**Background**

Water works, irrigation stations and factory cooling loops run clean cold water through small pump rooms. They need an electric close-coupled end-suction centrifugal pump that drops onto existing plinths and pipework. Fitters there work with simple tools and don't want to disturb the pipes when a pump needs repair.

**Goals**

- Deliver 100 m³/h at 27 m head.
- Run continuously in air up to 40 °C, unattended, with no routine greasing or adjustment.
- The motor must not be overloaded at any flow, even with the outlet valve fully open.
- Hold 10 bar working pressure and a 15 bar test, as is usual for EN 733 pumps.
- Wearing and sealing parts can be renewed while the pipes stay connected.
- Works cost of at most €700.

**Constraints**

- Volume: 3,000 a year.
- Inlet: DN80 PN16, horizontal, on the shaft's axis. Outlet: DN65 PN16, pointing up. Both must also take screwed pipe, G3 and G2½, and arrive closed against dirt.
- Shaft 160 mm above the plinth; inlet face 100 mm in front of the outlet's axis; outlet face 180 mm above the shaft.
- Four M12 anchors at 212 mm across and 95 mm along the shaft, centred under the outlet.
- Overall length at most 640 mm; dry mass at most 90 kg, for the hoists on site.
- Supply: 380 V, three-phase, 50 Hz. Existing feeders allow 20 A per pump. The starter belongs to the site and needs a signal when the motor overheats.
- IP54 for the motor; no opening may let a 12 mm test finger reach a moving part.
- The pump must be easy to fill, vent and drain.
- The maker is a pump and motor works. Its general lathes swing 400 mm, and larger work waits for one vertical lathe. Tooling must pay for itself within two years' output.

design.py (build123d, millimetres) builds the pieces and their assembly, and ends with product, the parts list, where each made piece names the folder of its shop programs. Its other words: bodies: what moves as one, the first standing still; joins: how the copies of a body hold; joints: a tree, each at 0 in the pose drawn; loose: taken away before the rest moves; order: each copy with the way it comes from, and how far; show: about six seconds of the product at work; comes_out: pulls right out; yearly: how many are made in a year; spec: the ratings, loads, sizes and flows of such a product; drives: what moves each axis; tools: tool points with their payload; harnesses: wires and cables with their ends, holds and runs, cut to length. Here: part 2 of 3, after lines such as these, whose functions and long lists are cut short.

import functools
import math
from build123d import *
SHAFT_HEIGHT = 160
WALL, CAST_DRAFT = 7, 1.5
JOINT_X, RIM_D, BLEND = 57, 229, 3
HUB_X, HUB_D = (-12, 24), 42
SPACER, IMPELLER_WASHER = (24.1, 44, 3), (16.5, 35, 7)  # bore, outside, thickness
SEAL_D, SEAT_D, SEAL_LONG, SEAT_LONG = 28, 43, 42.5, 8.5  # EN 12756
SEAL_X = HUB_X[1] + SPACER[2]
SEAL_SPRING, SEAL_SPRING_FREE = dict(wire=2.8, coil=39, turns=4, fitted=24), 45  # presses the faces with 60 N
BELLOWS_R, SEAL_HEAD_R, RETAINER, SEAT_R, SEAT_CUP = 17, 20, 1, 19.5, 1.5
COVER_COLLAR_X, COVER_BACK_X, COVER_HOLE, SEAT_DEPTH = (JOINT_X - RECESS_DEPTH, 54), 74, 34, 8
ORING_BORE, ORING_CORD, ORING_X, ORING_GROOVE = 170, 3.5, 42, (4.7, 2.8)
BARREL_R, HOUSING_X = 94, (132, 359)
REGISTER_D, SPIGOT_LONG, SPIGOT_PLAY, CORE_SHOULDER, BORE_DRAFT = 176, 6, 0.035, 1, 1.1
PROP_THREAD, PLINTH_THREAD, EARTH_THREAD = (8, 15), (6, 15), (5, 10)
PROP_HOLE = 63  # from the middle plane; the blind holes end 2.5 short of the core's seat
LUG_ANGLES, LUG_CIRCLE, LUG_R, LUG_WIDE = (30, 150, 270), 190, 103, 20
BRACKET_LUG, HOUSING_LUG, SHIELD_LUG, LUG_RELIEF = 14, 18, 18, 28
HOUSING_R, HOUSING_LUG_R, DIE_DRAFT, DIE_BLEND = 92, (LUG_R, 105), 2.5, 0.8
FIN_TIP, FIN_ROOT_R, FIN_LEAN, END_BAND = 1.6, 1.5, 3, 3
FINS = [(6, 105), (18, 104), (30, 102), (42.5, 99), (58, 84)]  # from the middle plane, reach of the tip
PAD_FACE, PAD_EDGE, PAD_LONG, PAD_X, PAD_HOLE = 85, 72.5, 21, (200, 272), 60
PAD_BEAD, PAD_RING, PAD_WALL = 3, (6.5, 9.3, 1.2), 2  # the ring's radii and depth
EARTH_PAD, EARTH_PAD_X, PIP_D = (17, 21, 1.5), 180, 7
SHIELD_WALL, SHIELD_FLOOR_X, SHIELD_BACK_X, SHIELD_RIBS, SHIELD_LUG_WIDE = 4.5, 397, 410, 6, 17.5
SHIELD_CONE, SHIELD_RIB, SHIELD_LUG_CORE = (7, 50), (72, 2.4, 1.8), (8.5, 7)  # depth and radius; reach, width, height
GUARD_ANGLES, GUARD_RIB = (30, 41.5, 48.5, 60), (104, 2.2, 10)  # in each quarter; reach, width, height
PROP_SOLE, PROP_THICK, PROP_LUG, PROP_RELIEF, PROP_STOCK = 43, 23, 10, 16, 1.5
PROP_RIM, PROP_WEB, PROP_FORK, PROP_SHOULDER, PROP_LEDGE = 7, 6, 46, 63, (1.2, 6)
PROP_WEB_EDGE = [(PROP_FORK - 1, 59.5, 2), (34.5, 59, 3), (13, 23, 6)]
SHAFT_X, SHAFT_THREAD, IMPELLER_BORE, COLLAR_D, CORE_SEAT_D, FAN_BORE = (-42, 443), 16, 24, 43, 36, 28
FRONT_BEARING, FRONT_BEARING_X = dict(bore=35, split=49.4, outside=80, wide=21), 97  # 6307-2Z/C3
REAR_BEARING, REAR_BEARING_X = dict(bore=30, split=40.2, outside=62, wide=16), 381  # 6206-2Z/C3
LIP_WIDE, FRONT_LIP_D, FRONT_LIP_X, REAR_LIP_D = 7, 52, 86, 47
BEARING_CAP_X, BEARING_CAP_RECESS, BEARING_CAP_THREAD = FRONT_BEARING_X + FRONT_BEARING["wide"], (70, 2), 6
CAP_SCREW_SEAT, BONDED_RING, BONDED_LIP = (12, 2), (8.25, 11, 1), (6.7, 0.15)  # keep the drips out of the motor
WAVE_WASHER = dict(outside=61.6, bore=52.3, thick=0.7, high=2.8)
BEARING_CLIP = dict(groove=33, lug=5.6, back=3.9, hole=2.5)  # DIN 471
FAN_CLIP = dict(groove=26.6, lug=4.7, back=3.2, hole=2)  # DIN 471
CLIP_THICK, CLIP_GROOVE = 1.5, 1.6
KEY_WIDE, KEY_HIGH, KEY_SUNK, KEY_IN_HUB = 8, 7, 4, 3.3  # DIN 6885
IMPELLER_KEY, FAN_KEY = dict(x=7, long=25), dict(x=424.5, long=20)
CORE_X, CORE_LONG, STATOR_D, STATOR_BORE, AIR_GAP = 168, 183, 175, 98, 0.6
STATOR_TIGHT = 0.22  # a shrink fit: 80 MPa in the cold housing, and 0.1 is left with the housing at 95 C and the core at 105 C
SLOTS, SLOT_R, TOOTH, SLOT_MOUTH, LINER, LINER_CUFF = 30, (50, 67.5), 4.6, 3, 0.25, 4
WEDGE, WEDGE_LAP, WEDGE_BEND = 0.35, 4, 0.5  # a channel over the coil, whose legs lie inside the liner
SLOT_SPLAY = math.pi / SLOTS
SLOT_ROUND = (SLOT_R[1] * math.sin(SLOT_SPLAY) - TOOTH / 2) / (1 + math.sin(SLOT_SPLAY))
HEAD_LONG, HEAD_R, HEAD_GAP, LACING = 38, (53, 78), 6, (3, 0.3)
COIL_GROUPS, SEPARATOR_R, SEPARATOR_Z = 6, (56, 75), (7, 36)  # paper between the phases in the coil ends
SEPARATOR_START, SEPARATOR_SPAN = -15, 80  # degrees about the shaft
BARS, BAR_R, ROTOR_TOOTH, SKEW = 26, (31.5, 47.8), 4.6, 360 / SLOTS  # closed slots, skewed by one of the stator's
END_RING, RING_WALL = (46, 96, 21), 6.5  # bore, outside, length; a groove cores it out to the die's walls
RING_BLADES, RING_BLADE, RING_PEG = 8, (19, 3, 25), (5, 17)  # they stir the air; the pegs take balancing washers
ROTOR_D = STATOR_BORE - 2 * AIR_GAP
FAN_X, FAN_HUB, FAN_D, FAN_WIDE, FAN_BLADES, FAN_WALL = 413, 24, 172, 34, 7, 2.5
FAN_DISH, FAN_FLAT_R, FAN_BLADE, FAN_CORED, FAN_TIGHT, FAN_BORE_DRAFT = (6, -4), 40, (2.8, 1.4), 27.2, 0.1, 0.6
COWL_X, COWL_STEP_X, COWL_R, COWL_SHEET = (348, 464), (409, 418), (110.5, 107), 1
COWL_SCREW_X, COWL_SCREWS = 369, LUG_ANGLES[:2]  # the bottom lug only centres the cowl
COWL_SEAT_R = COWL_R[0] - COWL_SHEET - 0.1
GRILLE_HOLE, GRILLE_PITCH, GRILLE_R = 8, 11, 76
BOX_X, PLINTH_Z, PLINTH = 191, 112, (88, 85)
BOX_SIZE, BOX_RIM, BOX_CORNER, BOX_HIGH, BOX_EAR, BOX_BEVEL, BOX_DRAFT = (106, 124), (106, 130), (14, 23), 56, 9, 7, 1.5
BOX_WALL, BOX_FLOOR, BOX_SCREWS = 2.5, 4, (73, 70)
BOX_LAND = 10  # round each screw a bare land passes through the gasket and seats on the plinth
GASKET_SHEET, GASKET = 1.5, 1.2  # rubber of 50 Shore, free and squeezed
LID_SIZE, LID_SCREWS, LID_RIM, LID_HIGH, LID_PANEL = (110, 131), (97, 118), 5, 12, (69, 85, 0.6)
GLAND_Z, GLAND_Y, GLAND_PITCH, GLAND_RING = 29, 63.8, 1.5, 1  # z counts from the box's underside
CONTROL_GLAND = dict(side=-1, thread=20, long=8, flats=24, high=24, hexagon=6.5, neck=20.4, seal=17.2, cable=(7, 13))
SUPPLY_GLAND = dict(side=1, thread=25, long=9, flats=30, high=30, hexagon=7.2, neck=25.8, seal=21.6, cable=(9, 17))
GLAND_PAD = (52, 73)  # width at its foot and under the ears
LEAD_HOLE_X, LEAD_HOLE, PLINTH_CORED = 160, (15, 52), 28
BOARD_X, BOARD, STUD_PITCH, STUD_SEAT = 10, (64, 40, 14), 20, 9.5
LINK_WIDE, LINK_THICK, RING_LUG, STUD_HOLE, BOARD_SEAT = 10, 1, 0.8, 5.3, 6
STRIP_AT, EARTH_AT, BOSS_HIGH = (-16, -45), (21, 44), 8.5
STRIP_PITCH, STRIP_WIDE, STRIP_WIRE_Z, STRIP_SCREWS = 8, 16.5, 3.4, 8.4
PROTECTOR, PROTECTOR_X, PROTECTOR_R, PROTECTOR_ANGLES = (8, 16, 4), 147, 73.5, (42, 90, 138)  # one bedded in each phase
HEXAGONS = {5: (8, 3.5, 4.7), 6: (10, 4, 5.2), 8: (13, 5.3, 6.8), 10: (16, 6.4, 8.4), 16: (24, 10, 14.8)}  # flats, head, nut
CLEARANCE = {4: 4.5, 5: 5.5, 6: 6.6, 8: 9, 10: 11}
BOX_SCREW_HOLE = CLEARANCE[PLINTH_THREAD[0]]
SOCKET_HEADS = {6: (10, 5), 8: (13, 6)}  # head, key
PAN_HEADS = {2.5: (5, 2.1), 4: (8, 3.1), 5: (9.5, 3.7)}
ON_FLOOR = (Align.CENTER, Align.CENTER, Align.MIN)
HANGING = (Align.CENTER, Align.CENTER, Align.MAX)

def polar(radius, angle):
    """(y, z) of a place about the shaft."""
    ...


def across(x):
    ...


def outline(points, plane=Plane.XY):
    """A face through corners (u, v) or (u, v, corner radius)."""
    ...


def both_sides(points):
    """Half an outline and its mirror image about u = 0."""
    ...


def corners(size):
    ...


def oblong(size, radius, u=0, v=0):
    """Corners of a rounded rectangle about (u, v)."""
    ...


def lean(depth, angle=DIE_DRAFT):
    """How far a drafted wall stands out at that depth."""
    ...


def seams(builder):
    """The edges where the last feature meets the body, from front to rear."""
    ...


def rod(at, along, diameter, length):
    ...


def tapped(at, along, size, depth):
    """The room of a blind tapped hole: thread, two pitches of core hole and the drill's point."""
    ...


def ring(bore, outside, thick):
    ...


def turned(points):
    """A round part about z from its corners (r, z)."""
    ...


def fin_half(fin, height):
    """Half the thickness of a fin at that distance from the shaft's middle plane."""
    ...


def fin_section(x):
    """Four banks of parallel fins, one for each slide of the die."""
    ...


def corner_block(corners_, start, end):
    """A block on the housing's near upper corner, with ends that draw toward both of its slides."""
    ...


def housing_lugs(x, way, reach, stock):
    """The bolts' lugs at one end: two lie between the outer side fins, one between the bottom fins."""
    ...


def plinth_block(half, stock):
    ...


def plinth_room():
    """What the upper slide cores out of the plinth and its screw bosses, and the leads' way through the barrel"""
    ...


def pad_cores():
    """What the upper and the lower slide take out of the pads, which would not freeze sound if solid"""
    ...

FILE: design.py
def housing_pads():
    """Pads for feet, in pairs on the four corners; the first pair also carries the outer earth point."""
    side, top = [(PAD_FACE - 8, FINS[-2][0]), (PAD_FACE, FINS[-2][0]), (PAD_FACE, PAD_EDGE, 1)], PAD_EDGE + PAD_BEAD
    half = side + [(top, PAD_EDGE + lean(PAD_FACE - top), 0.6)]
    pair = corner_block([*half, (top - 0.2, top - 0.2, 1.8), *[(z, y, *r) for y, z, *r in reversed(half)]], -PAD_LONG / 2, PAD_LONG / 2)
    with BuildPart() as pads:
        with Locations(*[Pos(x, 0, 0) * Rot(90 * k, 0, 0) for x in PAD_X for k in range(4)]):
            add(pair)
        add(corner_block(side + [(50, PAD_EDGE + lean(PAD_FACE - 50))], EARTH_PAD_X - EARTH_PAD[0] / 2 - 1, PAD_X[0]))
    return pads.part


def housing_body(stock=0):
    """The housing's outside, with that much stock on its ends and on the plinth."""
    (front, rear), flank, (upper_cores, lower_cores), (inner, outer, deep) = HOUSING_X, FINS[-2], pad_cores(), PAD_RING
    with BuildPart() as earth_pad:
        with BuildSketch(Plane.XZ.offset(PAD_FACE)):
            with Locations((EARTH_PAD_X, PAD_HOLE)):
                RectangleRounded(*EARTH_PAD[:2], 3.5)
        extrude(amount=EARTH_PAD[2], taper=10)
    with BuildPart() as body:
        extrude(fin_section(front - stock), rear - front + 2 * stock)
        # the lugs and the plinth of the terminal box are blended in between the fins, and built up to their full size further down
        for x, way in ((front, 1), (rear, -1)):
            add(housing_lugs(x, way, LUG_R - 3, stock))
            fillet(seams(body).filter_by_position(Axis.X, front + 1, rear - 1), 0.6)
        add(plinth_block(flank[0] - 0.6, stock))
        fillet([edge for edge in seams(body) if edge.length < PLINTH[0] / 2], DIE_BLEND)
        # the fins' ends lean back
        revolve([outline([(x - way * FIN_LEAN / 4, HOUSING_R + 1), (x + way * FIN_LEAN, HOUSING_R + 16), (x - way * FIN_LEAN / 4, HOUSING_R + 20)])
                 for x, way in ((front, 1), (rear, -1))], Axis.X, mode=Mode.SUBTRACT)
        add(housing_pads())
        fillet(seams(body), DIE_BLEND)
        # pips for the rivets of a rating plate
        with Locations(*[Plane((x, -FINS[0][1] - 1, FINS[0][0]), z_dir=(0, 1, 0)) for x in PAD_X]):
            Cone(PIP_D / 2, PIP_D / 2 + lean(16), 16, align=ON_FLOOR)
            fillet(seams(body), DIE_BLEND)
            add(turned([(0, 0), (1.4, 0), (1.1, 3, 0.6), (0, 3)]), mode=Mode.SUBTRACT)
        # a band round each register, flush with bracket and shield
        revolve([outline([(x - way * stock, HOUSING_R - 1), (x - way * stock, BARREL_R), (x + way * END_BAND, BARREL_R),
                          (x + way * (END_BAND + 3), HOUSING_R - 1)]) for x, way in ((front, 1), (rear, -1))], Axis.X)
        add([*[housing_lugs(x, way, reach, stock) for x, way, reach in zip(HOUSING_X, (1, -1), HOUSING_LUG_R)],
             plinth_block(flank[0] + fin_half(flank, PLINTH_Z + stock), stock), earth_pad.part])
        # a ring and a drill's lead on each of the side pads
        pads = [Plane((x, y, z), z_dir=(0, -y, 0)) for x in PAD_X for y, z in corners((2 * PAD_FACE, 2 * PAD_HOLE))]
        marks = [turned([(inner, 0), (outer, 0), (outer - 0.3, deep, DIE_BLEND), (inner + 0.3, deep, DIE_BLEND)]),
                 turned([(0, 0), (3, 0), (1, 1.5, 1), (0, 1.5)])]
        add([plinth_room(), *upper_cores, *lower_cores, *[pad * mark for pad in pads for mark in marks]], mode=Mode.SUBTRACT)
    return body.part


def housing_bore():
    """Corners of the front register and the cast cone behind it, and of the core's seat with the rear register."""
    (front, rear), register, seat = HOUSING_X, REGISTER_D / 2, STATOR_D / 2
    floor = front + SPIGOT_LONG + 1
    return ([(front, register + 0.5), (front + 0.5, register), (floor, register), (floor, seat - CORE_SHOULDER + lean(CORE_X - floor, BORE_DRAFT))],
            [(CORE_X, seat - CORE_SHOULDER), (CORE_X, seat), (CORE_X + CORE_LONG, seat), (rear - SPIGOT_LONG - 0.5, register),
             (rear - 0.5, register), (rear, register + 0.5)])


def housing_threads():
    """Place, way and size of the threads for bracket, shield, prop, terminal box and the outer earth point."""
    return [*[((x, *polar(LUG_CIRCLE / 2, a)), (way, 0, 0), (8, HOUSING_LUG + 3)) for x, way in zip(HOUSING_X, (1, -1)) for a in LUG_ANGLES],
            *[((PAD_X[1], side * PROP_HOLE, -PAD_FACE), (0, 0, 1), PROP_THREAD) for side in (-1, 1)],
            *[((BOX_X + x, y, PLINTH_Z), (0, 0, -1), PLINTH_THREAD) for x, y in corners(BOX_SCREWS)],
            ((EARTH_PAD_X, -PAD_FACE - EARTH_PAD[2], PAD_HOLE), (0, 1, 0), EARTH_THREAD)]


def make_motor_housing():
    """Its origin lies on the outlet's axis."""
    (front, rear), (mouth, seat) = HOUSING_X, housing_bore()
    with BuildPart() as housing:
        add(housing_body())
        revolve(outline([(front, 0), *mouth, *seat, (rear, 0)]), Axis.X, mode=Mode.SUBTRACT)
        add([tapped(at, along, *size) for at, along, size in housing_threads()], mode=Mode.SUBTRACT)
    return housing.part


def shield_cast_faces():
    """Corners of the rear shield's outside, from its rim to the lip seal's lead-in, and of its inside, from the bearing's boss to the spigot.
    The dish runs in a cone to the middle of the bearing."""
    face, seat, lip, back, (deep, cone) = HOUSING_X[1], REAR_BEARING["outside"] / 2, REAR_LIP_D / 2, SHIELD_FLOOR_X + SHIELD_WALL, SHIELD_CONE
    outside = [(face + 5, BARREL_R - 0.2, 1), (face + 5, 88.3, 2), (back, 87, 12), (back, cone - 1, 8), (back - deep + 0.5, seat + 4.3, 1.5),
               (back + 4.2, seat + 3.6, 1.2), (back + 4.2, lip + 3.8, 1.5), (SHIELD_BACK_X, lip + 3.5, 1), (SHIELD_BACK_X, lip + 0.4), (SHIELD_BACK_X - 1, lip)]
    inside = [(REAR_BEARING_X - 1, seat + 4.3), (SHIELD_FLOOR_X - deep, seat + 4.8, 2), (SHIELD_FLOOR_X, cone, 4), (SHIELD_FLOOR_X, 83, 8),
              (face - SPIGOT_LONG, 84.5)]
    return outside, inside


def shield_ribs():
    """From the bearing's boss out over the dish."""
    (reach, wide, high), (deep, cone), seat, middle = SHIELD_RIB, SHIELD_CONE, REAR_BEARING["outside"] / 2, SHIELD_FLOOR_X + SHIELD_WALL / 2
    with BuildPart() as ribs:
        with BuildSketch(across(SHIELD_FLOOR_X + SHIELD_WALL + high)):
            with PolarLocations((seat + reach) / 2 - 1, SHIELD_RIBS):
                SlotOverall(reach - seat + 2, wide)
        extrude(amount=-high - deep - SHIELD_WALL, taper=-3)
        fillet(ribs.edges().group_by(Axis.X)[-1], 0.6)
        revolve(outline([(CORE_X, 0), (CORE_X, BARREL_R), (middle, BARREL_R), (middle, cone), (middle - deep, seat + 4), (middle - deep, seat + 0.5),
                         (FAN_X, seat + 0.5), (FAN_X, 0)]), Axis.X, mode=Mode.SUBTRACT)
    return ribs.part


def shield_lug_plane(x, angle):
    """Square to the shaft, with v pointing out along the lug."""
    return Plane((x, 0, 0), x_dir=(0, *polar(1, angle + 90)), z_dir=(1, 0, 0))


def shield_lug_cores():
    """Each lug is cored out from the joint face, between its bolt and the cowl's thread"""
    plan = oblong(SHIELD_LUG_CORE, 1.5, v=COWL_SEAT_R - 9.5)
    with BuildPart() as cores:
        for angle in LUG_ANGLES:
            extrude(outline(plan, shield_lug_plane(HOUSING_X[1] - 1, angle)), SHIELD_LUG - 2.5, taper=DIE_DRAFT)
    return cores.part


def shield_guards(stock):
    """Ribs behind the channels between the fins that are wide enough to let a finger through to the fan."""
    reach, wide, high = GUARD_RIB
    with BuildPart() as rib:
        extrude(outline(both_sides([(wide / 2, 86), (wide / 2, reach, 0.9)])), -high - stock, taper=-CAST_DRAFT)
        fillet(rib.edges().group_by(Axis.Z)[-1], 0.6)
    angles = [quarter + a for quarter in range(0, 360, 90) for a in GUARD_ANGLES]
    return [shield_lug_plane(HOUSING_X[1] + high, a) * rib.part for a in angles if a not in LUG_ANGLES]


def shield_body(profile, stock=0):
    """The dish of that profile with its ribs, and three lugs that take the bolts and carry the cowl."""
    tops = [shield_lug_plane(HOUSING_X[1] + SHIELD_LUG, angle) for angle in LUG_ANGLES]
    with BuildPart() as lug:
        extrude(outline(both_sides([(SHIELD_LUG_WIDE / 2, 85.5), (SHIELD_LUG_WIDE / 2, COWL_SEAT_R + 0.4, 1)])), -SHIELD_LUG - stock, taper=-CAST_DRAFT)
        fillet(lug.edges().group_by(Axis.Z)[-1], 0.6)
    with BuildPart() as body:
        revolve(outline(profile), Axis.X)
        add(shield_ribs())
        fillet(body.edges(Select.NEW), DIE_BLEND)
        add([top * lug.part for top in tops])
        fillet(body.edges(Select.NEW), DIE_BLEND)
        add(shield_guards(stock))
        fillet(body.edges(Select.NEW), DIE_BLEND)
        with Locations(*[top * Pos(0, LUG_CIRCLE / 2) for top in tops]):  # room for the socket wrench
            add(turned([(0, 0), (9.2, 0, 1), (9.2 + lean(26), 26), (0, 26)]), mode=Mode.SUBTRACT)
        add(shield_lug_cores(), mode=Mode.SUBTRACT)
    return body.part


def make_rear_shield():
    """Its origin lies on the outlet's axis."""
    face, spigot, seat = HOUSING_X[1], REGISTER_D / 2 - SPIGOT_PLAY, REAR_BEARING["outside"] / 2
    floor, (outside, inside) = REAR_BEARING_X + REAR_BEARING["wide"] + WAVE_WASHER["high"], shield_cast_faces()
    with BuildPart() as shield:
        add(shield_body([(face - SPIGOT_LONG, spigot - 0.6), (face - SPIGOT_LONG + 1, spigot), (face, spigot), (face, BARREL_R), *outside,
                         (floor, REAR_LIP_D / 2), (floor, seat), (REAR_BEARING_X, seat), (REAR_BEARING_X - 1, seat + 0.5), *inside]))
        add(rod((0, 0, 0), (1, 0, 0), 2 * COWL_SEAT_R, COWL_X[1]), mode=Mode.INTERSECT)
        bolts = [rod((face, *polar(LUG_CIRCLE / 2, angle)), (1, 0, 0), CLEARANCE[8], SHIELD_LUG) for angle in LUG_ANGLES]
        screws = [rod((COWL_SCREW_X, *polar(COWL_R[0], angle)), (0, *polar(-1, angle)), 5, COWL_R[0] - LUG_CIRCLE / 2) for angle in COWL_SCREWS]
        add(bolts + screws, mode=Mode.SUBTRACT)
    return shield.part


def prop_recess():
    """The hollow between the prop's rim and its web, on the rear side."""
    top = SHAFT_HEIGHT - PAD_FACE
    splay = math.atan2(PROP_SHOULDER - PROP_SOLE / 2, top - PROP_LUG)
    foot = PROP_SOLE / 2 + PROP_RIM * (math.tan(splay) - 1 / math.cos(splay))
    plan = both_sides([(foot, PROP_RIM, 5), (PROP_FORK + 1, PROP_RIM + (PROP_FORK + 1 - foot) / math.tan(splay), 8), (PROP_FORK + 1, top + 10, 5)])
    with BuildPart() as recess:
        extrude(outline(plan, across(PROP_THICK / 2 + 1)), (PROP_WEB - PROP_THICK) / 2 - 1, taper=3)
        fillet(recess.edges().group_by(Axis.X)[0], BLEND)
    return recess.part


def prop_body(stock):
    """The prop as cast, of T section and drafted from its middle plane, with that much stock on sole and top."""
    top, lug, recess = SHAFT_HEIGHT - PAD_FACE + stock, SHAFT_HEIGHT - PAD_FACE - PROP_LUG - 1, prop_recess()
    ledge, step = PAD_EDGE + PROP_LEDGE[0], lug + PROP_LEDGE[1]  # the lower half of each lug stands out
    rim = [(PROP_SOLE / 2 - 0.6 * stock, -stock, 8), (PROP_SHOULDER, lug, 2), (ledge, lug, 2.5), (ledge, step - 1, 2), (PAD_EDGE, step + 1, 1.5),
           (PAD_EDGE, top, 2), (PROP_FORK, top, 2)]
    with BuildPart() as body:
        extrude(outline(both_sides(rim + PROP_WEB_EDGE), Plane.YZ), PROP_THICK / 2, both=True, taper=2)
        fillet(body.edges().group_by(Axis.X)[0] + body.edges().group_by(Axis.X)[-1], 1.2)
        add([recess, recess.mirror(Plane.YZ)], mode=Mode.SUBTRACT)
    return body.part


def make_motor_prop():
    """An open V under the rear pads; its sole lies on z = 0."""
    top = SHAFT_HEIGHT - PAD_FACE
    with BuildPart() as prop:
        add(prop_body(PROP_STOCK))
        Box(2 * PROP_THICK, 2 * PAD_FACE, top, align=ON_FLOOR, mode=Mode.INTERSECT)
        for side in (-1, 1):
            seat = (0, side * PROP_HOLE, top - PROP_LUG)
            add([rod(seat, (0, 0, 1), CLEARANCE[8], PROP_LUG), rod(seat, (0, 0, -1), PROP_RELIEF, 30)], mode=Mode.SUBTRACT)
    return prop.part


def shaft_steps():
    """Diameter, start, end and lead-in (depth, length) of each step, from the nose to the tail."""
    core_seat, shoulder = CORE_SEAT_D + 0.06, REAR_BEARING["bore"] + 5
    steps = [(SHAFT_THREAD, HUB_X[0] - 3, (1.3, 2)), (SHAFT_THREAD - 3, HUB_X[0] + 1, None), (IMPELLER_BORE - 0.02, SEAL_X, (0.5, 0.8)),
             (SEAL_D, FRONT_LIP_X - 4, (0.6, 2.2)), (FRONT_BEARING["bore"] + 0.01, BEARING_CAP_X, (1.5, 3)), (COLLAR_D, CORE_X, None),
             (core_seat, CORE_X + CORE_LONG + 3, ((core_seat - shoulder) / 2, 2.5)), (shoulder, REAR_BEARING_X, None),
             (REAR_BEARING["bore"] + 0.01, FAN_X, (0.5, 1.8)), (FAN_BORE - 0.02, SHAFT_X[1], (0.8, 1.5))]
    starts = [SHAFT_X[0]] + [end for _, end, _ in steps]
    return [(diameter, start, end, edge) for start, (diameter, end, edge) in zip(starts, steps)]


def shaft_profile(steps):
    points = []
    for diameter, start, end, edge in steps:
        r = diameter / 2
        if not edge:
            points += [(start, r), (end, r)]
        elif end < CORE_X:
            points += [(start, r - edge[0]), (start + edge[1], r), (end, r)]
        else:
            points += [(start, r), (end - edge[1], r), (end, r - edge[0])]
    return points[:1] + [b for a, b in zip(points, points[1:]) if math.dist(a, b) > 0.01]


def make_shaft():
    """Its origin lies on the outlet's axis."""
    with BuildPart() as shaft:
        revolve(outline([(SHAFT_X[0], 0), *shaft_profile(shaft_steps()), (SHAFT_X[1], 0)]), Axis.X)
        for x, clip in ((FRONT_BEARING_X - CLIP_GROOVE, BEARING_CLIP), (FAN_X + FAN_HUB, FAN_CLIP)):
            with Locations(across(x)):
                add(ring(clip["groove"], COLLAR_D, CLIP_GROOVE), mode=Mode.SUBTRACT)
        for key, diameter in ((IMPELLER_KEY, IMPELLER_BORE), (FAN_KEY, FAN_BORE)):
            with BuildSketch(Plane.XY.offset(diameter / 2 - KEY_SUNK)):
                with Locations((key["x"], 0)):
                    SlotOverall(key["long"], KEY_WIDE)
            extrude(amount=KEY_HIGH, mode=Mode.SUBTRACT)
    return shaft.part


def slot_half(radius, inset=0):
    """Half the width of a stator slot between parallel teeth."""
    return radius * math.tan(SLOT_SPLAY) - (TOOTH / 2 + inset) / math.cos(SLOT_SPLAY)


def slot_flank(start, inset):
    """Ends of a slot's straight side, from that radius to its round floor."""
    r = SLOT_ROUND - inset
    return [(slot_half(start, inset), start), (r * math.cos(SLOT_SPLAY), SLOT_R[1] - SLOT_ROUND - r * math.sin(SLOT_SPLAY))]


def slot_section(start, inset):
    """A pear-shaped slot that points along v, from that radius to its floor."""
    mouth, right, left, other = both_sides(slot_flank(start, inset))
    with BuildSketch() as slot:
        with BuildLine():
            Polyline(left, other, mouth, right)
            ThreePointArc(right, (0, SLOT_R[1] - inset), left)
        make_face()
    return slot.sketch


def make_stator_core():
    """The stack stands on z = 0."""
    with BuildPart() as core:
        with BuildSketch():
            Circle((STATOR_D + STATOR_TIGHT) / 2)
            Circle(STATOR_BORE / 2, mode=Mode.SUBTRACT)
            with PolarLocations(0, SLOTS):
                add(slot_section(SLOT_R[0], 0), mode=Mode.SUBTRACT)
                with Locations((0, STATOR_BORE / 2)):
                    Rectangle(SLOT_MOUTH, 4, mode=Mode.SUBTRACT)
        extrude(amount=CORE_LONG)
    return core.part


def make_slot_liner():
    with BuildPart() as liner:
        with BuildSketch(Plane.XY.offset(-LINER_CUFF)):
            add(slot_section(SLOT_R[0], 0))
            add(slot_section(SLOT_R[0] - 1, LINER), mode=Mode.SUBTRACT)
        extrude(amount=CORE_LONG + 2 * LINER_CUFF)
    return liner.part


def wedge_corners(inset):
    """Of the wedge's outside, or of a face that far inside it: the bend under the tooth's tip and the end of the leg."""
    back, end = SLOT_R[0] + inset, SLOT_R[0] + WEDGE_LAP
    return [(slot_half(back, LINER + inset), back, WEDGE_BEND + WEDGE - inset), (slot_half(end, LINER + inset), end)]


def make_slot_wedge():
    with BuildPart() as wedge:
        with BuildSketch(Plane.XY.offset(-LINER_CUFF)):
            add(outline(both_sides(wedge_corners(0))))
            add(outline(both_sides(wedge_corners(WEDGE))), mode=Mode.SUBTRACT)
        extrude(amount=CORE_LONG + 2 * LINER_CUFF)
    return wedge.part


def separator_arc():
    """The hollow side of a phase separator, which runs through the coil ends from their inside to their outside."""
    inner, outer = SEPARATOR_R
    return Edge.make_three_point_arc(*[polar(inner + (outer - inner) * k / 2, SEPARATOR_SPAN * k / 2) for k in range(3)])


def separator_sheet(end):
    arc = separator_arc()
    root = arc @ 0
    plane = Plane(root, x_dir=root - arc.arc_center, z_dir=(root - arc.arc_center).cross(Vector(0, 0, 1)))
    with BuildPart() as sheet:
        revolve(outline([(0, SEPARATOR_Z[0]), (LINER, SEPARATOR_Z[0]), (LINER, end), (0, end)], plane), Axis(arc.arc_center, (0, 0, -1)),
                math.degrees(arc.length / arc.radius))
    return sheet.part


def make_phase_separator():
    """Its origin lies in the middle of the core's end."""
    return separator_sheet(SEPARATOR_Z[1])


def separator_places():
    """Between each two coil groups, at both ends of the core."""
    return [end * Rot(0, 0, SEPARATOR_START + k * 360 / COIL_GROUPS)
            for end in (Rot(180, 0, 0), Pos(0, 0, CORE_LONG)) for k in range(COIL_GROUPS)]


def protector_places():
    """On the front coil ends, each under a lacing tie."""
    return [Rot(0, 0, 90 - angle) * Pos(-PROTECTOR_R, 0, PROTECTOR_X - CORE_X) * Rot(0, -90, 0) for angle in PROTECTOR_ANGLES]


def coil_end_section():
    """Through the bundle of coil ends in front of the core."""
    inner, outer = HEAD_R
    return outline([(SLOT_R[0] + 1.5, -HEAD_GAP), (outer, -HEAD_GAP, 2), (outer, -HEAD_LONG, 8), (inner, -HEAD_LONG, 8)], Plane.XZ).face()


def make_stator_winding():
    """The room of the three phases: coil sides in the slots and both laced ends."""
    with BuildPart() as winding:
        with BuildSketch(Plane.XY.offset(-HEAD_GAP)):
            with PolarLocations(0, SLOTS):
                add(slot_section(SLOT_R[0] + WEDGE_LAP, LINER))
                add(outline(both_sides(wedge_corners(WEDGE))))
        extrude(amount=CORE_LONG + 2 * HEAD_GAP)
        revolve([coil_end_section(), coil_end_section().mirror(Plane.XY.offset(CORE_LONG / 2))], Axis.Z)
        with Locations(*separator_places()):
            add(separator_sheet(HEAD_LONG + 1), mode=Mode.SUBTRACT)
        with Locations(*protector_places()):
            Box(*PROTECTOR[:2], 2 * PROTECTOR[2], align=ON_FLOOR, mode=Mode.SUBTRACT)
    return winding.part


def bar_section():
    """Pear-shaped, between parallel teeth; it points along v."""
    sin, cos = math.sin(math.pi / BARS), math.cos(math.pi / BARS)
    centres = (BAR_R[0] - ROTOR_TOOTH / 2) / (1 - sin), (BAR_R[1] + ROTOR_TOOTH / 2) / (1 + sin)
    foot, right, left, other = both_sides([(abs(end - c) * cos, c - abs(end - c) * sin) for c, end in zip(centres, BAR_R)])
    with BuildSketch() as bar:
        with BuildLine():
            Line(foot, right)
            ThreePointArc(right, (0, BAR_R[1]), left)
            Line(left, other)
            ThreePointArc(other, (0, BAR_R[0]), foot)
        make_face()
    return bar.sketch


@functools.cache
def rotor_bars():
    with BuildPart() as bar:
        loft([Pos(0, 0, k * CORE_LONG / 2) * Rot(0, 0, k * SKEW / 2) * bar_section() for k in range(3)])
    return [bar.part.rotate(Axis.Z, k * 360 / BARS) for k in range(BARS)]


def rotor_stack(bore, outside):
    with BuildPart() as stack:
        add(ring(bore, outside, CORE_LONG))
        add(rotor_bars(), mode=Mode.SUBTRACT)
    return stack.part


def make_rotor_core():
    return rotor_stack(CORE_SEAT_D, ROTOR_D)


def end_ring():
    """Its blades cross the groove, and the pegs stand in it; it lies on z = 0."""
    bore, rim, long, (wide, thick, tip) = END_RING[0] / 2, END_RING[1] / 2, END_RING[2], RING_BLADE
    inner, outer, draft, flare = bore + RING_WALL, rim - RING_WALL, lean(long, 2), lean(long - RING_WALL, 3)
    with BuildPart() as end:
        add(turned([(bore, 0), (rim, 0), (rim - draft, long, 1), (outer + flare, long, 1), (outer, RING_WALL, 1), (inner, RING_WALL, 1),
                    (inner - flare, long, 1), (bore + draft, long, 1)]))
        with BuildSketch(Plane.XY.offset(RING_WALL)):
            with PolarLocations((bore + rim) / 2, RING_BLADES):
                SlotOverall(wide, thick)
        extrude(amount=tip - RING_WALL, taper=2)
        with BuildSketch(Plane.XY.offset(RING_WALL)):
            with PolarLocations((bore + rim) / 2, RING_BLADES, 180 / RING_BLADES):
                Circle(RING_PEG[0] / 2)
        extrude(amount=RING_PEG[1] - RING_WALL, taper=2)
        fillet(end.faces().filter_by(Plane.XY).group_by(Axis.Z)[1].edges().filter_by(lambda edge: edge.is_closed), DIE_BLEND)
    return end.part


def make_rotor_cage():
    """Bars and both end rings, cast into the core in one shot."""
    with BuildPart() as cage:
        add(rotor_bars())
        with Locations(Rot(180, 0, 0), Pos(0, 0, CORE_LONG)):
            add(end_ring())
    return cage.part


def fan_blade():
    """One radial blade, along x, which thins toward its free edge."""
    root, tip, low = FAN_BORE / 2 + 1, FAN_D / 2 - 1.5, FAN_DISH[1]
    with BuildPart() as blade:
        extrude(outline([(root, FAN_DISH[0] + 1), (FAN_FLAT_R, FAN_DISH[0] + 1), (tip, low + 1), (tip - 1, FAN_WIDE, 5), (48, FAN_WIDE, 10),
                         (root + 9, FAN_HUB - 4, 5), (root, FAN_HUB - 4)], Plane.XZ), FAN_WALL, both=True)
        extrude(outline(both_sides([(FAN_BLADE[0] / 2, low), (FAN_BLADE[1] / 2, FAN_WIDE + 1)]), Plane.YZ), FAN_D, mode=Mode.INTERSECT)
    return blade.part


def fan_moulding():
    """Radial blades on a dished back, with stock in the bore."""
    hub, tip, (high, low) = FAN_BORE / 2 + 3, FAN_D / 2, FAN_DISH
    with BuildPart() as fan:
        revolve(outline([(0, 0), (hub - 0.2, 0), (hub, high, 1.2), (FAN_FLAT_R, high, 20), (tip, low), (tip, low + FAN_WALL),
                         (FAN_FLAT_R, high + FAN_WALL, 20), (hub, high + FAN_WALL, 1.2), (hub - 0.3, FAN_HUB), (0, FAN_HUB)], Plane.XZ), Axis.Z)
        # the hub's wall goes round the keyway
        keyway = FAN_BORE / 2 + KEY_IN_HUB, KEY_WIDE
        bulge = keyway[0] + FAN_WALL, keyway[1] + 2 * FAN_WALL
        loft([outline(oblong([size + 2 * more for size in bulge], 2, -bulge[0] / 2), Plane.XY.offset(z))
              for z, more in ((0, 0.1), (high + 1, 0.3), (FAN_HUB, 0))], ruled=True)
        fillet(fan.edges(Select.NEW), DIE_BLEND)
        with PolarLocations(0, FAN_BLADES, 180):
            add(fan_blade())
        fillet(fan.edges(Select.NEW), DIE_BLEND)
        # bore and keyway draw toward both ends
        draft = [(0, lean(FAN_HUB / 2, FAN_BORE_DRAFT)), (FAN_HUB / 2, 0), (FAN_HUB, lean(FAN_HUB / 2, FAN_BORE_DRAFT))]
        add(turned([(0, 0), *[(FAN_CORED / 2 + more, z) for z, more in draft], (0, FAN_HUB)]), mode=Mode.SUBTRACT)
        loft([outline(oblong([size + 2 * more for size in keyway], 0.7, -keyway[0] / 2), Plane.XY.offset(z)) for z, more in draft],
             ruled=True, mode=Mode.SUBTRACT)
    return fan.part


def fan_seat():
    """Corners (z, r) of the bore that grips the shaft, from its lead-in on."""
    r = (FAN_BORE - FAN_TIGHT) / 2
    return [(-0.5, r + 1.2), (0.7, r), (FAN_HUB + 1, r)]


def make_fan():
    """Its hub stands on z = 0."""
    seat = fan_seat()
    with BuildPart() as fan:
        add(fan_moulding())
        revolve(outline([(seat[0][0], 0), *seat, (seat[-1][0], 0)], Plane.ZX), Axis.Z, mode=Mode.SUBTRACT)
    return fan.part


def grille_places():
    """Middles of the square openings in the cowl's end"""
    steps = [(k + 0.5) * GRILLE_PITCH for k in range(-7, 7)]
    return [(u, v) for u in steps for v in steps if 20 < math.hypot(u, v) < GRILLE_R]


def grille_opening(y=0, z=0):
    return oblong((GRILLE_HOLE, GRILLE_HOLE), 1, y, z)


def cowl_profile(inset):
    """Corners of the cowl's outside, or of a face that far inside it, from the mouth to the middle of its end."""
    step, end = [x - COWL_X[0] - 0.2 * inset for x in COWL_STEP_X], COWL_X[1] - COWL_X[0] - inset
    wide, narrow = [r - inset for r in COWL_R]
    return [(0, wide), (step[0], wide, 8 - inset), (step[1], narrow, 7 + inset), (end, narrow, 10 - inset), (end, 0)]


def make_fan_cowl():
    """A drawn cup with a step; its mouth lies on x = 0."""
    with BuildPart() as cowl:
        revolve(outline([(0, 0), *cowl_profile(0)]), Axis.X)
        revolve(outline([(0, 0), *cowl_profile(COWL_SHEET)]), Axis.X, mode=Mode.SUBTRACT)
        add([rod((COWL_SCREW_X - COWL_X[0], *polar(COWL_R[1], a)), (0, *polar(1, a)), CLEARANCE[5], 6) for a in COWL_SCREWS], mode=Mode.SUBTRACT)
        punch = extrude(outline(grille_opening(), across(COWL_X[1] - COWL_X[0])), 2, both=True, mode=Mode.PRIVATE)
        with Locations(*[(0, y, z) for y, z in grille_places()]):
            add(punch, mode=Mode.SUBTRACT)
    return cowl.part


# ---------------------------------------------------------------- terminal box

def box_corners(inset):
    """The box's plan: a rectangle whose corners are cut back for the lid's screws."""
    x, y = BOX_SIZE[0] / 2 - inset, BOX_SIZE[1] / 2 - inset
    slant = math.atan2(*BOX_CORNER) / 2
    short = BOX_SIZE[0] / 2 - BOX_CORNER[0] - inset * math.tan(math.pi / 4 - slant)
    long = BOX_SIZE[1] / 2 - BOX_CORNER[1] - inset * math.tan(slant)
    return both_sides([(short, -y, 3), (x, -long, 3), (x, long, 3), (short, y, 3)])


def box_outline(inset, z):
    return outline(box_corners(inset), Plane.XY.offset(z))


BOARD_SCREWS = [(BOARD_X - STUD_PITCH / 2, 0), (BOARD_X + STUD_PITCH / 2, 0)]
# Place, diameter and thread of the bosses for the board, the protector's strip and the earth screw
BOX_BOSSES = [*[(at, 9, (4, 7.5)) for at in BOARD_SCREWS], (STRIP_AT, 6.5, (2.5, 7.5)), (EARTH_AT, 10.5, (5, 8.2))]


def box_room():
    """The inside of the terminal box, round its bosses."""
    low = BOX_WALL + lean(BOX_HIGH - BOX_BEVEL - 1, BOX_DRAFT)
    with BuildPart() as room:
        loft([box_outline(low + BOX_BEVEL + 1 - BOX_FLOOR, BOX_FLOOR), box_outline(low, BOX_BEVEL + 1), box_outline(BOX_WALL, BOX_HIGH)], ruled=True)
        fillet([e for e in room.edges().filter_by(Plane.XY) if e.center().Z < BOX_HIGH / 2], 2)
        for at, diameter, _ in BOX_BOSSES:
            r = diameter / 2
            with Locations((*at, BOX_FLOOR)):
                add(turned([(0, -1), (r + 3, -1), (r + 3, 0), (r + lean(BOSS_HIGH, 4), 0, 1.5), (r, BOSS_HIGH), (0, BOSS_HIGH)]), mode=Mode.SUBTRACT)
    return room.part


def box_body():
    """The terminal box's outside: tub on four lands, rim with four ears, and a pad for a gland on each side."""
    low, ear = lean(BOX_HIGH - BOX_BEVEL, BOX_DRAFT), BOX_HIGH - BOX_EAR
    with BuildPart() as body:
        side = both_sides([(GLAND_PAD[0] / 2, BOX_BEVEL + 1.2, 2), (GLAND_PAD[1] / 2 - 1, 19, 2), (GLAND_PAD[1] / 2, ear, 1.2),
                           (BOX_RIM[0], ear), (BOX_RIM[0], BOX_HIGH)])
        extrude(outline(side, Plane.XZ), BOX_RIM[1], both=True)
        loft([box_outline(inset - 0.2, z) for inset, z in ((low + BOX_BEVEL, 0), (low, BOX_BEVEL), (0, BOX_HIGH))], ruled=True)
        fillet(body.edges(Select.NEW).filter_by_position(Axis.Z, 0, ear + 1), DIE_BLEND)
        with BuildSketch(Plane.XY.offset(BOX_HIGH)):
            RectangleRounded(*BOX_RIM, 5)
        extrude(amount=-BOX_HIGH, taper=BOX_DRAFT, mode=Mode.INTERSECT)
        with BuildSketch(Plane((LEAD_HOLE_X - BOX_X, 0, BOX_FLOOR))):
            RectangleRounded(*LEAD_HOLE, 4)
        extrude(amount=-BOX_FLOOR, taper=-5, mode=Mode.SUBTRACT)
        with Locations(*corners(BOX_SCREWS)):
            Cone(BOX_LAND / 2, BOX_LAND / 2 + lean(GASKET, 8), GASKET, align=HANGING)
    return body.part


def gland_plane(gland):
    """On a gland's seat, with z pointing into the box."""
    return Plane((0, gland["side"] * GLAND_Y, GLAND_Z), z_dir=(0, -gland["side"], 0))


def gland_port(gland, stock=(0, 0)):
    """A pad's flat seat and its hole, which is narrower than the thread by that much at the seat and at the inner end."""
    seat, (outer, inner) = gland["flats"] / 2 + 0.3, [(gland["thread"] - less) / 2 for less in stock]
    return gland_plane(gland) * turned([(0, -2), (seat + 0.4, -2), (seat, 0), (outer, 0), (inner, 7), (0, 7)])


def make_terminal_box():
    """Its underside lies on z = 0."""
    with BuildPart() as box:
        add(box_body())
        add([box_room(), gland_port(CONTROL_GLAND), gland_port(SUPPLY_GLAND)], mode=Mode.SUBTRACT)
        add([tapped((*at, BOX_FLOOR + BOSS_HIGH), (0, 0, -1), *size) for at, _, size in BOX_BOSSES], mode=Mode.SUBTRACT)
        add([rod((x, y, -GASKET), (0, 0, 1), BOX_SCREW_HOLE, GASKET + BOX_FLOOR) for x, y in corners(BOX_SCREWS)], mode=Mode.SUBTRACT)
        add([rod((x, y, BOX_HIGH), (0, 0, -1), 4, BOX_EAR) for x, y in corners(LID_SCREWS)], mode=Mode.SUBTRACT)
    return box.part


def lid_body():
    with BuildPart() as lid:
        with BuildSketch():
            RectangleRounded(*LID_SIZE, 5.5)
        extrude(amount=LID_RIM, taper=3)
        fillet(lid.edges().group_by(Axis.Z)[-1], 1)
        loft([box_outline(2, LID_RIM), box_outline(3, LID_HIGH)])
        fillet(lid.faces().filter_by(Plane.XY).sort_by(Axis.Z)[1].inner_wires()[0].edges(), DIE_BLEND)
        fillet(lid.edges().group_by(Axis.Z)[-1], 1.5)
        with BuildPart(mode=Mode.SUBTRACT) as room:
            loft([box_outline(2 + BOX_WALL, 0), box_outline(3.5 + BOX_WALL, LID_HIGH - 3)])
            fillet(room.edges().group_by(Axis.Z)[-1], 1.5)
        with BuildSketch(Plane.XY.offset(LID_HIGH)):
            RectangleRounded(*LID_PANEL[:2], 4)
        extrude(amount=-LID_PANEL[2], taper=55, mode=Mode.SUBTRACT)
    return lid.part


def make_box_lid():
    """Its rim lies on z = 0."""
    with BuildPart() as lid:
        add(lid_body())
        with Locations(*corners(LID_SCREWS)):
            Hole(CLEARANCE[4] / 2)
    return lid.part


# The box gasket's window is smaller than the cast ones, to keep the leads off their edges
BOX_GASKET = dict(edge=oblong([size + 1 for size in PLINTH], 2), window=oblong([size - 2 for size in LEAD_HOLE], 3, LEAD_HOLE_X - BOX_X),
                  screws=BOX_SCREWS, hole=BOX_LAND + 0.6)
LID_GASKET = dict(edge=oblong([size - 1 for size in LID_SIZE], 5), window=box_corners(4), screws=LID_SCREWS, hole=CLEARANCE[4])


def flat_gasket(edge, window, screws, hole):
    with BuildPart() as gasket:
        with BuildSketch():
            add(outline(edge))
            add(outline(window), mode=Mode.SUBTRACT)
            with Locations(*corners(screws)):
                Circle(hole / 2, mode=Mode.SUBTRACT)
        extrude(amount=GASKET_SHEET)
    return gasket.part


def make_lid_gasket():
    return flat_gasket(**LID_GASKET)


def make_box_gasket():
    return flat_gasket(**BOX_GASKET)


def board_screw_hole():
    shank, head = CLEARANCE[4] / 2, PAN_HEADS[4][0] / 2 + 0.7
    return turned([(0, 0), (shank, 0), (shank + 0.15, BOARD_SEAT), (head, BOARD_SEAT, 0.5), (head + 0.2, BOARD[2]), (0, BOARD[2])])


def make_terminal_board():
    """Six studs stand in it with their heads in hexagon pockets; its underside lies on z = 0."""
    long, wide, high = BOARD
    with BuildPart() as board:
        with BuildSketch():
            RectangleRounded(long, wide, 4)
        extrude(amount=high, taper=1.5)
        fillet(board.edges().group_by(Axis.Z)[-1], 1)
        with BuildSketch(Plane.XY.offset(high)):  # ribs that lengthen the creepage between the phases
            with GridLocations(STUD_PITCH, wide - 16, 2, 2):
                SlotOverall(11, 3, rotation=90)
        extrude(amount=3.5, taper=5)
        with BuildSketch():
            with GridLocations(STUD_PITCH, STUD_PITCH, 3, 2):
                RegularPolygon(HEXAGONS[5][0] / 2 + 0.3, 6, major_radius=False)
        extrude(amount=STUD_SEAT, taper=1.2, mode=Mode.SUBTRACT)
        with GridLocations(STUD_PITCH, STUD_PITCH, 3, 2):
            Cone(STUD_HOLE / 2 + lean(high, 1.2), STUD_HOLE / 2, high, align=ON_FLOOR, mode=Mode.SUBTRACT)
        with GridLocations(STUD_PITCH, 1, 2, 1):
            add(board_screw_hole(), mode=Mode.SUBTRACT)
    return board.part


def make_delta_link():
    with BuildPart() as link:
        with BuildSketch():
            SlotCenterToCenter(STUD_PITCH, LINK_WIDE, rotation=90)
            with GridLocations(1, STUD_PITCH, 1, 2):
                Circle(STUD_HOLE / 2, mode=Mode.SUBTRACT)
        extrude(amount=LINK_THICK)
    return link.part

# ---------------------------------------------------------------- bought parts

def hexagon(flats, high, under=True):
    """A chamfered head or nut blank on z = 0."""
    corner, edge = flats * 0.58, flats * 0.06
    with BuildPart() as blank:
        with BuildSketch():
            RegularPolygon(flats / 2, 6, major_radius=False)
        extrude(amount=high)
        foot = [(flats * 0.49, 0), (corner, edge)] if under else [(corner, 0)]
        revolve(outline([(0, 0), *foot, (corner, high - edge), (flats * 0.49, high), (0, high)], Plane.XZ), Axis.Z, mode=Mode.INTERSECT)
    return blank.part


def make_hex_bolt(size, length):
    with BuildPart() as bolt:
        add(hexagon(*HEXAGONS[size][:2]))
        Cylinder(size / 2, length, align=HANGING)
        chamfer(bolt.edges().group_by(Axis.Z)[0], 0.6)
    return bolt.part


def make_nut(size, high):
    with BuildPart() as nut:
        add(hexagon(HEXAGONS[size][0], high))
        Hole(size / 2)
    return nut.part


def make_spring_washer(bore, outside, thick):
    """DIN 127 or DIN 7980, pressed flat from twice its thickness."""
    with BuildPart() as washer:
        add(ring(bore, outside, thick))
        with Locations(Pos(outside / 2, 0, thick / 2) * Rot(30, 0, 0)):
            Box(outside, thick / 4, 2 * thick, mode=Mode.SUBTRACT)
    return washer.part


def make_bonded_lip():
    """The rubber inside a bonded seal's steel ring, as it stands free."""
    (web, _, thick), (bore, proud) = BONDED_RING, BONDED_LIP
    crest = (2 * bore + web) / 6
    return turned([(bore / 2, 0.3 * thick), (crest, -proud), (web / 2, 0), (web / 2, thick), (crest, thick + proud), (bore / 2, 0.7 * thick)])


def make_impeller_nut():
    flats, _, high = HEXAGONS[SHAFT_THREAD]
    with BuildPart() as nut:
        add(hexagon(flats, high))
        with Locations((0, 0, high)):
            Cone(0.47 * flats, 0.4 * flats, 0.3 * SHAFT_THREAD, align=ON_FLOOR)
        Hole(SHAFT_THREAD / 2)
    return nut.part


def make_pan_screw(size, length):
    head, high = PAN_HEADS[size]
    with BuildPart() as screw:
        revolve(outline([(0, -length), (0.38 * size, -length), (size / 2, 0.12 * size - length), (size / 2, 0), (head / 2, 0),
                         (head / 2, high, 0.55 * high), (0, high)], Plane.XZ), Axis.Z)
        for plane in (Plane.XZ, Plane.YZ):
            extrude(outline(both_sides([(0.1 * size, 0.3 * high), (0.5 * size, high)]), plane), 0.1 * size, both=True, mode=Mode.SUBTRACT)
    return screw.part


def make_socket_screw(size, length):
    head, key = SOCKET_HEADS[size]
    with BuildPart() as screw:
        add(turned([(0, -length), (size / 2 - 0.6, -length), (size / 2, 0.6 - length), (size / 2, 0), (head / 2, 0), (head / 2, size, 0.1 * size), (0, size)]))
        with BuildSketch(Plane.XY.offset(size)):
            RegularPolygon(key / 2, 6, major_radius=False)
        extrude(amount=-0.55 * size, mode=Mode.SUBTRACT)
    return screw.part


def ball_track(bearing, play=0):
    """The room that the balls sweep."""
    pitch, ball = (bearing["outside"] + bearing["bore"]) / 2, 0.3 * (bearing["outside"] - bearing["bore"])
    return Solid.make_torus(pitch / 2, ball / 2 + play, Plane.XY.offset(bearing["wide"] / 2))


def make_inner_ring(bearing):
    with BuildPart() as inner:
        add(ring(bearing["bore"], bearing["split"], bearing["wide"]))
        add(ball_track(bearing, 0.01), mode=Mode.SUBTRACT)
    return inner.part


def make_outer_ring(bearing):
    """With its balls and two shields."""
    with BuildPart() as outer:
        add(ring(bearing["split"] + 0.6, bearing["outside"], bearing["wide"]))
        chamfer(outer.edges().filter_by(GeomType.CIRCLE).group_by(SortBy.RADIUS)[-1], 0.3)
        add(ball_track(bearing))
    return outer.part


def make_lip_seal(shaft, outside):
    """Its air side lies on z = 0."""
    r, room = shaft / 2, (outside - shaft) / 2
    case = [(0.93, 0), (1, 0.1), (1, 0.9), (0.93, 1), (0.76, 1), (0.72, 0.95), (0.72, 0.28)]
    lip = [(0.3, 0.28), (0.25, 0.42), (0.3, 0.56), (0.3, 0.76), (0.36, 0.8), (0.36, 0.88), (0.3, 0.95), (0.23, 0.95),
           (0, 0.72), (0.205, 0.28), (0.22, 0)]
    with BuildPart() as seal:
        with BuildSketch(Plane.XZ):
            add(outline([(r + a * room, b * LIP_WIDE) for a, b in case] + [(r + a * LIP_WIDE, b * LIP_WIDE) for a, b in lip]))
            with Locations((r + 0.34 * LIP_WIDE, 0.66 * LIP_WIDE)):
                Circle(0.07 * LIP_WIDE)  # garter spring
        revolve(axis=Axis.Z)
    return seal.part


def make_wave_washer():
    wave = (WAVE_WASHER["high"] - WAVE_WASHER["thick"]) / 2
    turns = [math.radians(10 * k) for k in range(36)]
    rims = [Edge.make_spline([(d / 2 * math.cos(a), d / 2 * math.sin(a), wave + wave * math.cos(3 * a)) for a in turns], periodic=True)
            for d in (WAVE_WASHER["bore"], WAVE_WASHER["outside"])]
    with BuildPart() as washer:
        extrude(Face.make_surface_from_curves(*rims), amount=WAVE_WASHER["thick"], dir=(0, 0, 1))
    return washer.part


def make_circlip(clip):
    inner, hole = clip["groove"] / 2, clip["hole"]
    eye = 2.05 * hole
    with BuildPart() as circlip:
        with BuildSketch():
            with Locations((0, 0.2 * clip["back"])):
                Circle(inner + 0.8 * clip["back"])
            with Locations((0, -0.6 * inner)):
                Rectangle(2 * (eye + hole), inner + clip["lug"], align=(Align.CENTER, Align.MAX))
            Circle(inner + clip["lug"], mode=Mode.INTERSECT)
            Circle(inner, mode=Mode.SUBTRACT)
            Rectangle(2 * (eye - hole), 2 * inner, align=(Align.CENTER, Align.MAX), mode=Mode.SUBTRACT)
            down = math.sqrt((inner + clip["lug"] - hole) ** 2 - eye ** 2)
            with Locations((-eye, -down), (eye, -down)):
                Circle(hole / 2, mode=Mode.SUBTRACT)
        extrude(amount=CLIP_THICK)
    return circlip.part


def make_key(key):
    with BuildPart() as part:
        with BuildSketch():
            SlotOverall(key["long"], KEY_WIDE)
        extrude(amount=KEY_HIGH)
        chamfer(part.edges().group_by(Axis.Z)[0] + part.edges().group_by(Axis.Z)[-1], 0.3)
    return part.part


# The parts of the mechanical seal count z from the spacer.
SEAL_HEAD_Z, SEAL_FACE_Z, SEAT_BACK_Z = SEAL_SPRING["fitted"] + 2 * RETAINER, SEAL_LONG - SEAT_LONG, SEAL_LONG - SEAT_CUP
CARBON_Z = SEAL_HEAD_Z + 2


def make_seal_bellows():
    """Its tail grips the shaft, and its fold lets the head follow the face."""
    r, fold = SEAL_D / 2, SEAL_HEAD_Z - 6
    return turned([(r, 0), (BELLOWS_R, 0), (BELLOWS_R, fold - 8), (r + 1.8, fold - 5, 1), (BELLOWS_R + 0.9, fold, 2), (BELLOWS_R, fold + 3),
                   (BELLOWS_R, SEAL_HEAD_Z), (SEAL_HEAD_R, SEAL_HEAD_Z), (SEAL_HEAD_R, CARBON_Z), (r + 0.6, CARBON_Z), (r + 0.6, fold + 3.5),
                   (BELLOWS_R - 0.6, fold, 1), (r, fold - 5)])


def make_seal_drive_band():
    """Squeezes the bellows' tail onto the shaft and seats the spring."""
    rim, band = SPACER[1] / 2, BELLOWS_R + RETAINER
    return turned([(BELLOWS_R, 0), (rim, 0), (rim, RETAINER), (band, RETAINER), (band, 8), (BELLOWS_R, 8)])


def make_seal_spring():
    """At its fitted length, with ground ends."""
    long = SEAL_SPRING["fitted"]
    coil = Helix(long / SEAL_SPRING["turns"], long, SEAL_SPRING["coil"] / 2, center=(0, 0, RETAINER))
    with BuildPart() as spring:
        with BuildSketch(Plane(coil @ 0, z_dir=coil % 0)):
            Circle(SEAL_SPRING["wire"] / 2)
        sweep(path=coil, is_frenet=True)
        with Locations((0, 0, RETAINER)):
            Box(2 * SEAT_D, 2 * SEAT_D, long, align=ON_FLOOR, mode=Mode.INTERSECT)
    return spring.part


def make_seal_collar():
    """Takes the spring's push and holds the bellows' head to the carbon ring."""
    back, rim, lip = SEAL_HEAD_Z - RETAINER, SEAL_HEAD_R + RETAINER, SEAL_FACE_Z - 3
    return turned([(BELLOWS_R, back), (rim, back, 0.5), (rim, lip), (SEAL_HEAD_R, lip), (SEAL_HEAD_R, SEAL_HEAD_Z), (BELLOWS_R, SEAL_HEAD_Z)])


def make_seal_face():
    bore, nose = SEAL_D / 2 + 0.5, SEAL_FACE_Z - 2
    return turned([(bore, CARBON_Z), (SEAL_HEAD_R, CARBON_Z), (SEAL_HEAD_R, nose), (SEAT_R - 1, nose), (SEAT_R - 1, SEAL_FACE_Z),
                   (bore + 1, SEAL_FACE_Z), (bore + 1, nose), (bore, nose)])


def make_seal_seat():
    bore = SEAL_D / 2 + 0.8
    return turned([(bore, SEAL_FACE_Z), (SEAT_R, SEAL_FACE_Z), (SEAT_R, SEAT_BACK_Z), (bore, SEAT_BACK_Z)])


def make_seat_cup():
    lip, bore = SEAL_FACE_Z + 1, COVER_HOLE / 2
    return turned([(SEAT_R, lip), (SEAT_D / 2, lip), (SEAT_D / 2, SEAL_LONG), (bore, SEAL_LONG), (bore, SEAT_BACK_Z), (SEAT_R, SEAT_BACK_Z)])


def make_casing_oring():
    with BuildPart() as oring:
        Torus((ORING_BORE + ORING_CORD) / 2, ORING_CORD / 2)
    return oring.part


def make_gland_body(gland):
    r, neck, bore, pocket = gland["thread"] / 2, gland["neck"] / 2, gland["cable"][1] / 2 + 0.4, gland["seal"] / 2
    end, shoulder, top = -gland["long"], gland["hexagon"], 0.62 * gland["high"]
    with BuildPart() as body:
        with Locations((0, 0, GLAND_RING)):
            add(hexagon(gland["flats"], shoulder - GLAND_RING, under=False))
        add(turned([(0, end), (r - 0.7, end), (r, end + 0.7), (r, 1.5), (neck, 1.5), (neck, top), (0, top)]))
        add(turned([(0, end), (bore, end), (bore, shoulder), (pocket, shoulder), (pocket, top), (0, top)]), mode=Mode.SUBTRACT)
    return body.part


def make_gland_seal(gland):
    (lip, bore), outside, foot, high = [d / 2 for d in gland["cable"]], gland["seal"] / 2 - 0.05, gland["hexagon"], gland["high"]
    return turned([(bore, foot), (outside, foot), (outside, 0.66 * high), (bore + 0.6, 0.92 * high), (lip, 0.92 * high), (lip, 0.83 * high),
                   (bore, 0.71 * high)])


def make_gland_ring(gland):
    return ring(gland["thread"] + 0.2, gland["flats"], GLAND_RING)


def make_gland_nut(gland):
    foot, high, dome = gland["hexagon"] + 1, gland["high"], gland["flats"] / 2 - 0.4
    neck, mouth = gland["neck"] / 2 + 0.05, gland["cable"][1] / 2 + 0.7
    with BuildPart() as nut:
        with Locations((0, 0, foot)):
            add(hexagon(gland["flats"], high / 3, under=False))
        add(turned([(0, foot), (dome, foot), (dome, high, high / 6), (0, high)]))
        add(turned([(0, foot), (neck, foot), (neck, 0.63 * high), (gland["seal"] / 2, 0.665 * high), (mouth, 0.92 * high), (mouth, high), (0, high)]),
            mode=Mode.SUBTRACT)
    return nut.part


def make_strip_housing():
    with BuildPart() as housing:
        Box(13, 5.1, 2.5, align=ON_FLOOR)
        with GridLocations(STRIP_PITCH, 1, 2, 1):
            Box(STRIP_PITCH - 1, STRIP_WIDE, 6.4, align=ON_FLOOR)
        with GridLocations(STRIP_PITCH, STRIP_SCREWS, 2, 2):
            Cylinder(3.05, 13, align=ON_FLOOR)
            with Locations((0, 0, STRIP_WIRE_Z)):
                Cylinder(2.1, 13, align=ON_FLOOR, mode=Mode.SUBTRACT)
        Hole(1.35)
        add([rod((side * STRIP_PITCH / 2, -10, STRIP_WIRE_Z), (0, 1, 0), 4.46, 20) for side in (-1, 1)], mode=Mode.SUBTRACT)
    return housing.part


def make_strip_clamp():
    """A brass tube with its two screws; the wire lies along y."""
    with BuildPart() as clamp:
        add(rod((0, -6.25, 0), (0, 1, 0), 4.4, 12.5))
        with GridLocations(1, STRIP_SCREWS, 1, 2):
            add(turned([(0, 0), (1.25, 0), (1.25, 6.4), (2, 6.4), (2, 8.1), (0, 8.1)]))
            with Locations((0, 0, 8.1)):
                Box(5, 0.8, 1.8, mode=Mode.SUBTRACT)
        add(rod((0, -7, 0), (0, 1, 0), 2.8, 14), mode=Mode.SUBTRACT)
    return clamp.part


def make_lacing_tie():
    """One turn of tape round the coil ends, in front of a tooth."""
    with BuildPart() as tie:
        extrude(Face(coil_end_section().outer_wire().offset_2d(LACING[1])), LACING[0] / 2, both=True)
        revolve(coil_end_section(), Axis.Z, mode=Mode.SUBTRACT)
    return tie.part


def make_thermal_protector():
    with BuildPart() as protector:
        Box(*PROTECTOR, align=ON_FLOOR)
        fillet(protector.edges().filter_by(Axis.Y).group_by(Axis.Z)[-1], 1)
    return protector.part


# ---------------------------------------------------------------- places

REARWARD, FORWARD, DOWNWARD = Rot(0, 90, 0), Rot(0, -90, 0), Rot(180, 0, 0)  # where a piece's z points
ON_AXIS = Pos(0, 0, SHAFT_HEIGHT)


def at(x, radius=0, angle=0):
    return ON_AXIS * Pos(x, *polar(radius, angle))
